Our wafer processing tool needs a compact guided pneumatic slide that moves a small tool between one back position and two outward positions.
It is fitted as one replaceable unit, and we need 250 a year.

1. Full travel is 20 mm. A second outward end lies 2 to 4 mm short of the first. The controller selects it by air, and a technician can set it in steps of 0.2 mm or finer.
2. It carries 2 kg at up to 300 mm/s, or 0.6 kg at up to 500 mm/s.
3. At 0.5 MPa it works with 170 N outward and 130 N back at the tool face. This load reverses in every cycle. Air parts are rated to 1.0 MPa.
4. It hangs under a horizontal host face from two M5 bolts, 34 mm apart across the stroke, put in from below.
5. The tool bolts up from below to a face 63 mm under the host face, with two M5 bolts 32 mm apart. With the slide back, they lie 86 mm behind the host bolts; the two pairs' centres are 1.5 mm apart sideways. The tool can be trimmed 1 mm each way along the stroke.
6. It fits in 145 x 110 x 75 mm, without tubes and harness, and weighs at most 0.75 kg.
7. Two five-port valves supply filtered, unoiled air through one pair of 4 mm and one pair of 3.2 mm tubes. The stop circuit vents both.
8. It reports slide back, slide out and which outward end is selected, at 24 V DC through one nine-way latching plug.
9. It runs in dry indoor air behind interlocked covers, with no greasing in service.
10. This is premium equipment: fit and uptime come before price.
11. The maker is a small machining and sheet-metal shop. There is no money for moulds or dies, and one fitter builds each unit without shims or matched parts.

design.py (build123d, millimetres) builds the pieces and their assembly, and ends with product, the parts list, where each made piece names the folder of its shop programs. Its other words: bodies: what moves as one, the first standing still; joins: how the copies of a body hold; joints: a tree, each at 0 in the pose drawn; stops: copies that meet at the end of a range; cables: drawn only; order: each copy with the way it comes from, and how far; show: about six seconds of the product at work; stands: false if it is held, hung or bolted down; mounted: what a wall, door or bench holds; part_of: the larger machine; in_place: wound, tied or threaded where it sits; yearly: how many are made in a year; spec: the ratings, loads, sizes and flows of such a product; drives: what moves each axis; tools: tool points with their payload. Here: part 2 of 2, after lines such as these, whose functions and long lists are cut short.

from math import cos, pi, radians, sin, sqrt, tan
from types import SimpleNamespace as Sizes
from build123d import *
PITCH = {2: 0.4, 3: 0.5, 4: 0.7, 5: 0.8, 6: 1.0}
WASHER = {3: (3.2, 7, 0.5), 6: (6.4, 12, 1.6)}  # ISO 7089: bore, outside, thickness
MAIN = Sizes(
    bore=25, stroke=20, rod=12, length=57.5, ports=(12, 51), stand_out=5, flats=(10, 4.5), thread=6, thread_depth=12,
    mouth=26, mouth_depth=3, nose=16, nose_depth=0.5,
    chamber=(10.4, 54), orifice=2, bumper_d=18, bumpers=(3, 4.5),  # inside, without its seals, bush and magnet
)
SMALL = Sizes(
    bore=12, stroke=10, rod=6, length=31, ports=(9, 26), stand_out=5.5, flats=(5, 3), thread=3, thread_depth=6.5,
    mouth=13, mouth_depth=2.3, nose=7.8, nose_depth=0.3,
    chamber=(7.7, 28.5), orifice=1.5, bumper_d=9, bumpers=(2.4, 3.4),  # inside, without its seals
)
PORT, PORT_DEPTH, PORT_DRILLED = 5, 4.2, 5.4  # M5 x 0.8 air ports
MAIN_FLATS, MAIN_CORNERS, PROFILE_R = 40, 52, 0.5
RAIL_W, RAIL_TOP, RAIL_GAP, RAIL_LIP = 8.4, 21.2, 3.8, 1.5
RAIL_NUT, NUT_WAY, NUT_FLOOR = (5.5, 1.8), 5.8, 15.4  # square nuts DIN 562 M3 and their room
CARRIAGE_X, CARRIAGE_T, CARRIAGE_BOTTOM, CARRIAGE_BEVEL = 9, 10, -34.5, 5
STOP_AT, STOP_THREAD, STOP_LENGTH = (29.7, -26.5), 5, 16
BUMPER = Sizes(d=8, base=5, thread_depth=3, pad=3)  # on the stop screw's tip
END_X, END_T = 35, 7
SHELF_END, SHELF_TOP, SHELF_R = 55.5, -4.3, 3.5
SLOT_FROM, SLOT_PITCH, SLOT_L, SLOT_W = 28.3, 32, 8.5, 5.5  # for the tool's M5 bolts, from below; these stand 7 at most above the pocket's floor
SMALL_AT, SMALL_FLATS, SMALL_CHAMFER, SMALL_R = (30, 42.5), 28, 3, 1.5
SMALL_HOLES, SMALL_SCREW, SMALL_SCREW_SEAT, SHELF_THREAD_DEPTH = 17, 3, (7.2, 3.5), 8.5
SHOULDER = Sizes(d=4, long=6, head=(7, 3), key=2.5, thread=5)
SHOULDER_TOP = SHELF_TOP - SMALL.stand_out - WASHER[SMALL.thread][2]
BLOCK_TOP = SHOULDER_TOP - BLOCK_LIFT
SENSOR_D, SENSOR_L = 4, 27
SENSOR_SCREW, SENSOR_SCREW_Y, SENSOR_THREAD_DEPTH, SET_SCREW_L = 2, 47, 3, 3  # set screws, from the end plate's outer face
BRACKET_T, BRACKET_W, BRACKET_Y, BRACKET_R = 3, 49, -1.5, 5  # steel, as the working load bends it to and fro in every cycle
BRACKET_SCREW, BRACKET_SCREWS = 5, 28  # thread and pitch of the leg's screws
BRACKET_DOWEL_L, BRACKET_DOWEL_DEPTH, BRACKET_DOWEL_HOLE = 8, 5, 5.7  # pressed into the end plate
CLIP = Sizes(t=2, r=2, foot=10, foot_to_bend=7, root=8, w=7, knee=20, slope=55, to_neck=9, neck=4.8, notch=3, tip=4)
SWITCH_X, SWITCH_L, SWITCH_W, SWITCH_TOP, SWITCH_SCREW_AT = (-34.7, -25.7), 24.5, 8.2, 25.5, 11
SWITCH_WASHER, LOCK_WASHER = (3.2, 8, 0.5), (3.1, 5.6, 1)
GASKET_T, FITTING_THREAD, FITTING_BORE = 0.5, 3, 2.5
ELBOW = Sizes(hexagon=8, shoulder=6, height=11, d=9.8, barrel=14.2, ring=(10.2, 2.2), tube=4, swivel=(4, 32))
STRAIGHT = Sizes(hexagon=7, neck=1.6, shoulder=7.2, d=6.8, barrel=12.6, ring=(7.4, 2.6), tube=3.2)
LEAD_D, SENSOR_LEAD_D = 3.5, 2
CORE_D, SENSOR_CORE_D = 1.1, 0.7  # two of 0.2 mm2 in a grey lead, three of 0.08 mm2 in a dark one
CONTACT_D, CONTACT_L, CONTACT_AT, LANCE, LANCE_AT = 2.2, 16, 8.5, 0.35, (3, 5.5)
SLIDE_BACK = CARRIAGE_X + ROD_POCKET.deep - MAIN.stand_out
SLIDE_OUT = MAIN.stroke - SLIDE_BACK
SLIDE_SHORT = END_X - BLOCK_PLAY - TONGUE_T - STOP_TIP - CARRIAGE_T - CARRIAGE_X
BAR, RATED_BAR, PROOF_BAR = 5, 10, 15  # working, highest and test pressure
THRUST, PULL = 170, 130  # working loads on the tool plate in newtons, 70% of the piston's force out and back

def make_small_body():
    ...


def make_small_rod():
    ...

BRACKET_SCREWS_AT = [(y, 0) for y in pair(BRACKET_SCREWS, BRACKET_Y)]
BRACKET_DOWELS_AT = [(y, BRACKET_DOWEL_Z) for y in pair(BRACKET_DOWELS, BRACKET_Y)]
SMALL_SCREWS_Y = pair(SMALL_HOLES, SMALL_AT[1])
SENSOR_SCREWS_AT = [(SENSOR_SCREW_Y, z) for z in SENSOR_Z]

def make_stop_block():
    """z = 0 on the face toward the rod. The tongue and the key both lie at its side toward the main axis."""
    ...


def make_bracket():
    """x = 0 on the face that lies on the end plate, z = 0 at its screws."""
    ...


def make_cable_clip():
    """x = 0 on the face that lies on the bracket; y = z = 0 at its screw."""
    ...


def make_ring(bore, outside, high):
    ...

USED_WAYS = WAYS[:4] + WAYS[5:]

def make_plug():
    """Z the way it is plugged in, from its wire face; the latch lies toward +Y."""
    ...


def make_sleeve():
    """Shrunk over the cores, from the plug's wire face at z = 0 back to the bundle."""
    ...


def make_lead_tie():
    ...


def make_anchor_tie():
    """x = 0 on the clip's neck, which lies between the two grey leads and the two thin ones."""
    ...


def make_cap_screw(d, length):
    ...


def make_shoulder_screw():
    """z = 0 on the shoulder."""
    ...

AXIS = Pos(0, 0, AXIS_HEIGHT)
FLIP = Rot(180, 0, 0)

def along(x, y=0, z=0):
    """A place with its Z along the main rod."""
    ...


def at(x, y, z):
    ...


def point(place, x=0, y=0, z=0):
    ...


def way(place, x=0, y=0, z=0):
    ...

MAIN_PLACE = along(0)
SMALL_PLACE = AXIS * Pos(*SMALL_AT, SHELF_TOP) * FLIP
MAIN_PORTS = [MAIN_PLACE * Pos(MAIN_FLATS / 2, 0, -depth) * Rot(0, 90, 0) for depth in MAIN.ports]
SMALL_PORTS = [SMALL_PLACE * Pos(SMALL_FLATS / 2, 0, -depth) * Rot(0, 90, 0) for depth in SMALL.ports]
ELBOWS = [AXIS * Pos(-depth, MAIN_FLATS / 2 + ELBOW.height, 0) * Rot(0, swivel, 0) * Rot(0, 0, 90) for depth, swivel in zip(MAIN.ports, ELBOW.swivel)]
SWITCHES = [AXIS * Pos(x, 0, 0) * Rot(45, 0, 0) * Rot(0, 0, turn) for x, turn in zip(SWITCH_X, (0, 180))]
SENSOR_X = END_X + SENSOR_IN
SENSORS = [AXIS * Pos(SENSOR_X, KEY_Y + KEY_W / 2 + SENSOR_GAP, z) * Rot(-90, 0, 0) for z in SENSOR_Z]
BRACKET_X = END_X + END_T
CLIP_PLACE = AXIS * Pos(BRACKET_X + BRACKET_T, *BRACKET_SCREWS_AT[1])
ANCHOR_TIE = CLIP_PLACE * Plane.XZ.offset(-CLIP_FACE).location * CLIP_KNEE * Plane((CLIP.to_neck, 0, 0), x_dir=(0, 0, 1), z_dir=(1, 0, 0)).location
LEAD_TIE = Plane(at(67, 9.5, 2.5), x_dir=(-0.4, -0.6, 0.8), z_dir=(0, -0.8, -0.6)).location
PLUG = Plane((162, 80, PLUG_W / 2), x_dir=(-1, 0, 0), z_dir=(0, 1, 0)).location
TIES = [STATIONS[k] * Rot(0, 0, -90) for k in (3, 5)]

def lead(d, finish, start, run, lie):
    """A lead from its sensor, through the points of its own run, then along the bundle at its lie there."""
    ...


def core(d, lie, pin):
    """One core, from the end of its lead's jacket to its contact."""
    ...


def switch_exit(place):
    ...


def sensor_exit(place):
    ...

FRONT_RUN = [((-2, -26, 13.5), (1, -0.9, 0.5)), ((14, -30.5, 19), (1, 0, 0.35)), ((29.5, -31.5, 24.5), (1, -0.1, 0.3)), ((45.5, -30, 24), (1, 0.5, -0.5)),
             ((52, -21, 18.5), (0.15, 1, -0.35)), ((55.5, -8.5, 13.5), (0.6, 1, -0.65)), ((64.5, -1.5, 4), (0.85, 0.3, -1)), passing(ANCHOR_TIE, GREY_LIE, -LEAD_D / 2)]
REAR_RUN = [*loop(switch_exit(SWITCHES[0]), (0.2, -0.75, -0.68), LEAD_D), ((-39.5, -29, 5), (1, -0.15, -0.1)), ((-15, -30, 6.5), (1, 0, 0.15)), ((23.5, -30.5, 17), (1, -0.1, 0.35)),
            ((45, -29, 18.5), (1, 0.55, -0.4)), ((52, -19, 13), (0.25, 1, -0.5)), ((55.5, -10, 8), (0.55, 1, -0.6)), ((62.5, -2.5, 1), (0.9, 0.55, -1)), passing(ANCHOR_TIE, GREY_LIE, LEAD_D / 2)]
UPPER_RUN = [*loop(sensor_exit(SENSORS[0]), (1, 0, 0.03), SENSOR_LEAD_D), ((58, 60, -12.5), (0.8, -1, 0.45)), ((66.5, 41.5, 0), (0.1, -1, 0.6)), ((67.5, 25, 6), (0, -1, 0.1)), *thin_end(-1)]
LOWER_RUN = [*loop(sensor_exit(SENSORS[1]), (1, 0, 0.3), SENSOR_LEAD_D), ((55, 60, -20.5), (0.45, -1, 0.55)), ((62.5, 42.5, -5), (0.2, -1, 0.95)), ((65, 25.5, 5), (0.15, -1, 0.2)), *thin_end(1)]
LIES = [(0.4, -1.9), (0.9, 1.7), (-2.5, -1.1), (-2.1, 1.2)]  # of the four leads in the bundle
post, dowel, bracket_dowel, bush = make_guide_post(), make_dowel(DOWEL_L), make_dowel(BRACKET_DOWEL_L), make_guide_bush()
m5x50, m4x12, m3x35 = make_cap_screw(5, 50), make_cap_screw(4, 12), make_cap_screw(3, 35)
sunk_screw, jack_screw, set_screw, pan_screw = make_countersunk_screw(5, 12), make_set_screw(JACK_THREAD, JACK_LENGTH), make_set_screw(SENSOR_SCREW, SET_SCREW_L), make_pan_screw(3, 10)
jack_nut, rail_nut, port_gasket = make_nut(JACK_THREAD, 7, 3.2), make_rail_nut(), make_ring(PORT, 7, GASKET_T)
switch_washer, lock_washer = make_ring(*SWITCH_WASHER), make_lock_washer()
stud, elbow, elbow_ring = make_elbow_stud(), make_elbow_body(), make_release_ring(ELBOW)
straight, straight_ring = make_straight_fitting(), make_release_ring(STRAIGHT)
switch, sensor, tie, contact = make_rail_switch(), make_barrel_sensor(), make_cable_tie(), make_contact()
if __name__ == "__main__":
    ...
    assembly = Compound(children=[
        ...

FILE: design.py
        AXIS * Pos(BRACKET_X, BRACKET_Y, 0) * make_bracket(),  # Bracket-1
        *[along(BRACKET_X - BRACKET_DOWEL_DEPTH, y, z) * bracket_dowel for y, z in BRACKET_DOWELS_AT],  # Bracket dowel
        along(BRACKET_X + BRACKET_T, *BRACKET_SCREWS_AT[0]) * make_cap_screw(BRACKET_SCREW, 10),  # Bracket screw-1
        along(BRACKET_X + BRACKET_T + CLIP.t, *BRACKET_SCREWS_AT[1]) * make_cap_screw(BRACKET_SCREW, 12),  # Clip screw-1
        SMALL_PLACE * make_small_body(),  # Small body-1
        SMALL_PLACE * Pos(0, 0, SMALL.stand_out) * make_small_rod(),  # Small rod-1
        *[AXIS * Pos(END_X + END_T / 2, y, SHELF_TOP + SMALL.length - SMALL_SCREW_SEAT[1]) * m3x35 for y in SMALL_SCREWS_Y],  # Small body screw
        AXIS * Pos(*SMALL_AT, BLOCK_TOP) * make_stop_block(),  # Stop block-1
        AXIS * Pos(*SMALL_AT, SHOULDER_TOP) * make_ring(*WASHER[SMALL.thread]),  # Block washer-1
        AXIS * Pos(*SMALL_AT, SHOULDER_TOP) * FLIP * make_shoulder_screw(),  # Small rod screw-1
        *[place * sensor for place in SENSORS],  # Barrel sensor
        *[along(SENSOR_X + SENSOR_D / 2 + SET_SCREW_L, y, z) * set_screw for y, z in SENSOR_SCREWS_AT],  # Sensor screw
        *[place * port_gasket for place in MAIN_PORTS + SMALL_PORTS],  # Port gasket
        *[place * stud for place in MAIN_PORTS],  # Elbow stud
        *[place * elbow for place in ELBOWS],  # Elbow body
        *[place * Pos(0, 0, ELBOW.barrel) * elbow_ring for place in ELBOWS],  # Elbow release ring
        *[place * straight for place in SMALL_PORTS],  # Straight fitting
        *[place * Pos(0, 0, STRAIGHT.barrel) * straight_ring for place in SMALL_PORTS],  # Straight release ring
        *[place * switch for place in SWITCHES],  # Rail switch
        *[place * Pos(0, 0, RAIL_TOP - RAIL_LIP - RAIL_NUT[1]) * rail_nut for place in SWITCHES],  # Rail nut
        *[place * Pos(0, 0, SWITCH_TOP) * switch_washer for place in SWITCHES],  # Switch washer
        *[place * Pos(0, 0, SWITCH_TOP + SWITCH_WASHER[2]) * lock_washer for place in SWITCHES],  # Lock washer
        *[place * Pos(0, 0, SWITCH_TOP + SWITCH_WASHER[2] + LOCK_WASHER[2]) * Rot(0, 0, 25) * pan_screw for place in SWITCHES],  # Switch screw
        CLIP_PLACE * make_cable_clip(),  # Cable clip-1
        ANCHOR_TIE * make_anchor_tie(),  # Anchor tie-1
        LEAD_TIE * make_lead_tie(),  # Lead tie-1
        *[place * tie for place in TIES],  # Cable tie
        PLUG * make_plug(),  # Plug-1
        *[PLUG * Pos(x, y, CONTACT_AT) * contact for x, y in USED_WAYS],  # Contact
        PLUG * make_sleeve(),  # Sleeve-1
    ])


def made(folder, material, finish, **more):
    return {"folder": folder, "material": material, "finish": finish, **more}


def bought(name, finish, material=None, **more):
    return {"bought": name, "finish": finish, **({"material": material} if material else {}), **more}


def copies(name, count):
    return [f"{name}-{k + 1}" for k in range(count)]


def put(names, come_from, travel):
    return {"put": names if isinstance(names, list) else [names], "from": come_from, "travel": travel}


def captive(washers, screw, come_from, travel=15):
    """Washers that are slipped on their screw or fitting first, and come in with it."""
    group = f"{screw[0].lower()} with washer"
    return [{"group": group, "steps": [{"put": screw}, *[put(washer, [-v for v in come_from], 16) for washer in washers]]}, put(f"@{group}", come_from, travel)]


def thread(d, start, end, male=False):
    return {"male": male, "d": d, "pitch": PITCH[d], "from": start, "to": end}


def port_threads(c, flats):
    return [thread(PORT, [flats / 2, 0, -depth], [flats / 2 - PORT_DEPTH, 0, -depth]) for depth in c.ports]


def rod_threads(c):
    return [thread(c.thread, [0, 0, 0], [0, 0, -c.thread_depth])]


def thrust(c, bar=BAR):
    """Newtons outward."""
    return round(bar / 10 * pi * c.bore**2 / 4)


def feed(place, fitting, cylinder, c, port):
    """The air's way from a fitting's mouth into the chamber behind its port."""
    return {"of": "air", "bar": BAR, "in": point(place, z=fitting.barrel), "out": point(cylinder, c.bore / 2 - 0.3, 0, -c.ports[port])}


X, Y, Z, BACK, DOWN, RAIL_OUT = [1, 0, 0], [0, 1, 0], [0, 0, 1], [-1, 0, 0], [0, 0, -1], way(SWITCHES[0], z=1)
PORT_THREAD = [thread(PORT, [0, 0, 0], [0, 0, -FITTING_THREAD], male=True)]
MAIN_NAME = "compact air cylinder 25 x 20, double acting, 1 MPa, with magnet and switch rail, urethane bumpers 0.18 J, PTFE-lined rod bush and piston wear ring"
SMALL_NAME = "compact air cylinder 12 x 10, double acting, 1 MPa, with urethane bumpers"
BUMPER_NAME = "screw-on bumper 8 x 8, M5 female, urethane 90 A on a steel base"
ELBOW_NAME, STRAIGHT_NAME = "push-in swivel elbow M5, 4 mm tube, 1 MPa", "push-in straight fitting M5, 3.2 mm tube, 1 MPa"
TOOL_POINT = at(CARRIAGE_X - SLOT_FROM, 0, CARRIAGE_BOTTOM)

product = {
    "name": "Two-cylinder pneumatic slide for a wafer processing tool",
    "yearly": 250,
    "pieces": {
        "Guide post": made("guide_post", "stainless steel 303", "polished stainless steel"),
        "Carriage": made("carriage", "aluminium 6061-T6", "anodised aluminium"),
        "End plate": made("end_plate", "aluminium 6061-T6", "anodised aluminium"),
        "Tool plate": made("tool_plate", "aluminium 6061-T6", "anodised aluminium"),
        "Stop block": made("stop_block", "aluminium 6061-T6", "anodised aluminium"),
        "Bracket": made("bracket", "stainless steel 304", "brushed stainless steel"),
        "Cable clip": made("cable_clip", "aluminium 5052-H32", "brushed aluminium"),
        "Main body": bought(MAIN_NAME, "anodised aluminium", "aluminium 6063-T6", grams=123, threads=port_threads(MAIN, MAIN_FLATS)),  # 180 g with rod and ring
        "Main rod": bought(MAIN_NAME, "polished stainless steel", "stainless steel 304", grams=55, threads=rod_threads(MAIN)),
        "Main snap ring": bought(MAIN_NAME, "blackened steel", "spring steel", grams=2),
        "Small body": bought(SMALL_NAME, "anodised aluminium", "aluminium 6063-T6", grams=45, threads=port_threads(SMALL, SMALL_FLATS)),
        "Small rod": bought(SMALL_NAME, "polished stainless steel", "stainless steel 304", grams=8, threads=rod_threads(SMALL)),
        "Bumper base": bought(BUMPER_NAME, "zinc steel", "mild steel S235", threads=[thread(STOP_THREAD, [0, 0, -BUMPER.base], [0, 0, BUMPER.thread_depth - BUMPER.base])]),
        "Bumper pad": bought(BUMPER_NAME, "dark grey plastic", "TPU"),
        "Guide bush": bought("PTFE-lined wrapped plain bush 10x12x10", "bronze", "phosphor bronze", grams=2.6),  # a bronze strip, split once, lined with PTFE
        "Body screw": bought("ISO4762 M5x50", "stainless steel"),
        "Post screw": bought("ISO10642 M5x12", "blackened steel"),  # class 10.9, at 7 N m: each post's joint stays shut to 10 N m, twice its share at the stop
        "Bracket screw": bought("ISO4762 M5x10", "blackened steel"),
        "Clip screw": bought("ISO4762 M5x12", "blackened steel"),
        "Bracket dowel": bought("ISO2338 3x8", "stainless steel"),
        "Main rod screw": bought("ISO4762 M6x16", "stainless steel"),
        "Rod washer": bought("ISO7089 M6", "stainless steel"),
        "Stop screw": bought("ISO4762 M5x16", "stainless steel"),
        "Stop nut": bought("ISO4035 M5", "stainless steel"),
        "Dowel": bought("ISO2338 3x10", "stainless steel"),
        "Tool plate screw": bought("ISO4762 M4x12", "stainless steel"),
        "Jack screw": bought("ISO4026 M4x16", "blackened steel"),
        "Jack nut": bought("ISO4032 M4", "stainless steel"),
        "Small body screw": bought("ISO4762 M3x35", "stainless steel"),
        "Small rod screw": bought("socket shoulder screw 4 x 6, M3 x 5", "stainless steel", "stainless steel 303", threads=[thread(SMALL.thread, [0, 0, 0], [0, 0, -SHOULDER.thread], male=True)]),
        "Block washer": bought("ISO7089 M3", "stainless steel"),
        "Sensor screw": bought("ISO4026 M2x3", "stainless steel"),
        "Switch screw": bought("ISO7045 M3x10", "nickel"),
        "Switch washer": bought("plain washer 3.2x8x0.5", "nickel", "mild steel S235"),
        "Lock washer": bought("spring lock washer DIN 7980 M3", "nickel", "spring steel"),
        "Rail nut": bought("square nut DIN 562 M3", "zinc steel", "mild steel S235", threads=[thread(3, [0, 0, 0], [0, 0, RAIL_NUT[1]])]),
        "Port gasket": bought("sealing washer M5, 5x7x0.5 nylon", "grey plastic", "PA6"),
        "Elbow stud": bought(ELBOW_NAME, "brass", "brass C360", threads=PORT_THREAD),
        "Elbow body": bought(ELBOW_NAME, "#d9d9d2 plastic", "PBT-GF30"),
        "Elbow release ring": bought(ELBOW_NAME, "#f07820 plastic", "acetal (POM)"),
        "Straight fitting": bought(STRAIGHT_NAME, "brass", "brass C360", threads=PORT_THREAD),
        "Straight release ring": bought(STRAIGHT_NAME, "#f07820 plastic", "acetal (POM)"),
        "Rail switch": bought("rail-mounted cylinder reed sensor 24 V DC 40 mA, two-wire, potted, with lamp", "black plastic", "PBT-GF30", grams=4),
        "Barrel sensor": bought("inductive proximity sensor 4 x 27 mm, 1.5 mm range, 24 V DC 10 mA, three-wire PNP", "stainless steel", "stainless steel 303", grams=2),
        "Plug": bought("latching plug housing, 3 x 3 ways, 4.2 mm pitch, 9 A", "#e8dcb4 plastic", "PA6"),
        "Contact": bought("crimp socket contact, tinned, 0.08 to 0.33 mm2 (AWG 28 to 22)", "tin", "brass C260", grams=0.15, flexible=True),
        "Sleeve": bought("heat-shrink sleeve 16 mm, 2:1", "black plastic", "HDPE"),  # cross-linked polyolefin, drawn as it is after shrinking
        "Cable tie": bought("cable tie 2.5 mm", "#d8d4b8 plastic", "PA6"),
        "Anchor tie": bought("cable tie 2.5 x 100 mm", "#d8d4b8 plastic", "PA6"),
        "Lead tie": bought("cable tie 2.5 x 60 mm", "#d8d4b8 plastic", "PA6"),
    },
    "bodies": {
        "frame": ["Main body-1"],
        "carriage": ["Carriage-1", "Main rod-1", "Rod washer-1", "Main rod screw-1", "Stop screw-1", "Stop nut-1", "Bumper base-1", "Bumper pad-1", "Tool plate-1",
                     *[copy for name in ("Guide bush", "Dowel", "Tool plate screw", "Jack screw", "Jack nut") for copy in copies(name, 2)]],
        "stop block": ["Stop block-1", "Small rod-1", "Block washer-1", "Small rod screw-1"],
    },
    # Every screw and the bumper have medium threadlocker, but for those that set something: these have lock nuts or lock washers.
    "joins": [
        *[[copy, "Carriage-1", "press"] for copy in copies("Guide bush", 2)],
        *[[copy, "Tool plate-1", "press"] for copy in copies("Dowel", 2)],
        *[[copy, "End plate-1", "press"] for copy in copies("Bracket dowel", 2)],
        *[[copy, "Plug-1", "snap"] for copy in copies("Contact", len(USED_WAYS))],
        ["Bumper pad-1", "Bumper base-1", "glue"],  # bonded, as sold
        ["Anchor tie-1", "Cable clip-1", "tie"],
    ],
    "joints": [
        {"name": "slide", "type": "slide", "on": "frame", "moves": "carriage", "at": at(CARRIAGE_X, 0, 0), "axis": X, "range": [-SLIDE_BACK, SLIDE_OUT]},
        {"name": "stop", "type": "slide", "on": "frame", "moves": "stop block", "at": at(*SMALL_AT, SHELF_TOP), "axis": DOWN, "range": [0, SMALL.stroke]},
    ],
    # The slide ends at SLIDE_SHORT while the block is down, and the host moves the block, up or down, only while rail switch 1 reads; the ranges above leave that out
    # The full stroke ends on the cylinder's own bumpers, on its axis, with the stop screw's pad 2.5 short of its seat in the end plate. The screw shortens the short stroke by up to 4.3 mm, and past 2.5 the full one too.
    # That seat is too deep to catch a cylinder whose stroke runs long: the stroke's tolerance must stay within the 1.4 between the carriage and the raised tongue.
    "stops": [
        {"joint": "slide", "at": -SLIDE_BACK, "between": ["Main rod-1", "Main body-1"]},
        {"joint": "slide", "at": SLIDE_OUT, "between": ["Main rod-1", "Main body-1"]},
        {"joint": "stop", "at": 0, "between": ["Small rod-1", "Small body-1"]},
        {"joint": "stop", "at": SMALL.stroke, "between": ["Small rod-1", "Small body-1"]},
    ],
    # Forces are those outward; on the way back they are 189 and 42 N
    # The host's exhaust throttles set the speed: 500 mm/s with up to 0.6 kg on the tool plate, 300 with the full 2 kg. Either brings 0.1 J to bumpers that take 0.18.
    "drives": [
        {"joint": "slide", "by": ["Main body-1", "Main rod-1"], "rated": thrust(MAIN), "peak": thrust(MAIN), "speed": 500, "brake": False},
        {"joint": "stop", "by": ["Small body-1", "Small rod-1"], "rated": thrust(SMALL), "peak": thrust(SMALL), "speed": 500, "brake": False},
    ],
    "tools": [{"on": "Tool plate-1", "at": TOOL_POINT, "payload_kg": 2}],
    # Supply: one rail of 24 V DC, 0.1 A, fused at 0.5 A, from the host's controller through the plug. There is no board or valve on the unit.
    # Rail switch 1 (carriage back), ways 1 and 2, and rail switch 2 (carriage out), ways 3 and 4: two-wire, 40 mA at most, each to a host input by its grey lead.
    # Barrel sensors 1 (block raised) and 2 (block lowered): 10 mA each, by the dark leads; 24 V on way 6, 0 V on way 7, signals on ways 8 and 9.
    # Air: 0.5 MPa from the host's two five-port valves, to the elbows (slide) and the straight fittings (stop). The host's stop button vents both.
    # After a stop the host refills through a soft-start valve, as its throttles have no back pressure to work on in the first stroke.
    # The carriage can pinch a finger against either neighbour: the unit runs only behind the host's interlocked covers.
    "cables": [
        lead(LEAD_D, "#8c8a80 plastic", switch_exit(SWITCHES[1]), FRONT_RUN, LIES[0]),
        lead(LEAD_D, "#8c8a80 plastic", switch_exit(SWITCHES[0]), REAR_RUN, LIES[1]),
        lead(SENSOR_LEAD_D, "#45453f plastic", sensor_exit(SENSORS[0]), UPPER_RUN, LIES[2]),
        lead(SENSOR_LEAD_D, "#45453f plastic", sensor_exit(SENSORS[1]), LOWER_RUN, LIES[3]),
        *[core(CORE_D, LIES[k], USED_WAYS[pin]) for k, pins in ((1, (0, 1)), (0, (2, 3))) for pin in pins],
        *[core(SENSOR_CORE_D, LIES[k], USED_WAYS[pin]) for k, pins in ((2, (4, 5, 6)), (3, (4, 5, 7))) for pin in pins],
    ],
    "order": [
        {"put": ["End plate-1"]},
        put(copies("Bracket dowel", 2), X, 8),
        put(copies("Guide post", 2), BACK, 10),
        put(copies("Post screw", 2), X, 15),
        {"group": "small cylinder", "steps": [
            {"put": ["Small body-1", "Small rod-1"]},
            {"group": "block", "steps": [{"put": ["Small rod screw-1"]}, put("Stop block-1", Z, 16), put("Block washer-1", Z, 8)]},
            put("@block", DOWN, 12),
            *[step for k in (1, 2) for step in captive([f"Port gasket-{k + 2}"], [f"Straight fitting-{k}", f"Straight release ring-{k}"], X)],
        ]},
        put("@small cylinder", BACK, 35),
        put(copies("Small body screw", 2), Z, 40),
        put(copies("Barrel sensor", 2), Y, 18),
        put(copies("Sensor screw", 2), X, 10),
        {"group": "carriage", "steps": [
            {"put": ["Tool plate-1"]}, put(copies("Dowel", 2), X, 10), put(copies("Jack screw", 2), BACK, 12), put(copies("Jack nut", 2), BACK, 12),
            put("Carriage-1", X, 10), put(copies("Tool plate screw", 2), X, 20), put(copies("Guide bush", 2), X, 12),
            {"group": "stop screw", "steps": [{"put": ["Stop screw-1"]}, put("Stop nut-1", X, 16)]},
            put("@stop screw", BACK, 15), put(["Bumper base-1", "Bumper pad-1"], X, 10),
        ]},
        put("@carriage", BACK, 35),
        put(["Main body-1", "Main rod-1", "Main snap ring-1"], BACK, 65),
        put(copies("Body screw", 2), BACK, 60),
        *captive(["Rod washer-1"], ["Main rod screw-1"], X, 45),
        put("Bracket-1", X, 20),
        put("Bracket screw-1", X, 30),
        put("Cable clip-1", X, 20),
        put("Clip screw-1", X, 30),
        *[step for k in (1, 2) for step in captive([f"Port gasket-{k}"], [f"Elbow stud-{k}", f"Elbow body-{k}", f"Elbow release ring-{k}"], Y)],
        put(copies("Rail nut", 2), BACK, 40),
        *[put(copy, RAIL_OUT, 15) for copy in copies("Rail switch", 2)],
        *[step for k in (1, 2) for step in captive([f"Lock washer-{k}", f"Switch washer-{k}"], [f"Switch screw-{k}"], RAIL_OUT)],
        {"put": ["Lead tie-1", "Anchor tie-1", *copies("Cable tie", len(TIES))], "in_place": "tied"},
        put("Sleeve-1", Y, 30),
        {"group": "plug", "steps": [{"put": ["Plug-1"]}, put(copies("Contact", len(USED_WAYS)), [0, -1, 0], 30)]},
        put("@plug", Y, 15),
    ],
    "show": [
        {"move": {"slide": SLIDE_OUT}, "seconds": 0.8},
        {"move": {"slide": -SLIDE_BACK}, "seconds": 1.0},
        {"move": {"stop": SMALL.stroke}, "seconds": 0.7},
        {"move": {"slide": SLIDE_SHORT}, "seconds": 1.1},
        {"move": {"slide": -SLIDE_BACK}, "seconds": 1.0},
        {"move": {"stop": 0}, "seconds": 0.7},
        {"move": {"slide": 0}, "seconds": 0.6},
    ],
    "stands": False,
    "mounted": ["Bracket-1"],
    "part_of": "wafer processing tool",
    "spec": {
        "grams": 500,
        "volts": 24,
        "flows": [
            feed(ELBOWS[0], ELBOW, MAIN_PLACE, MAIN, 0), feed(ELBOWS[1], ELBOW, MAIN_PLACE, MAIN, 1),
            feed(SMALL_PORTS[0], STRAIGHT, SMALL_PLACE, SMALL, 0), feed(SMALL_PORTS[1], STRAIGHT, SMALL_PLACE, SMALL, 1),
        ],
        "work": [
            {"drive": "slide", "by": "fluid", "out": "slide", "travel": MAIN.stroke, "newtons": THRUST, "rated": thrust(MAIN)},
        ],
        "loads": [
            {"on": "Tool plate-1", "newtons": THRUST, "way": BACK, "at": TOOL_POINT}, {"on": "Tool plate-1", "newtons": PULL, "way": X, "at": TOOL_POINT},
            {"joint": "slide", "newtons": thrust(MAIN, RATED_BAR)}, {"joint": "stop", "newtons": thrust(SMALL, RATED_BAR)},
            {"in": "Main body-1", "bar": PROOF_BAR}, {"in": "Small body-1", "bar": PROOF_BAR},
        ],
    },
}
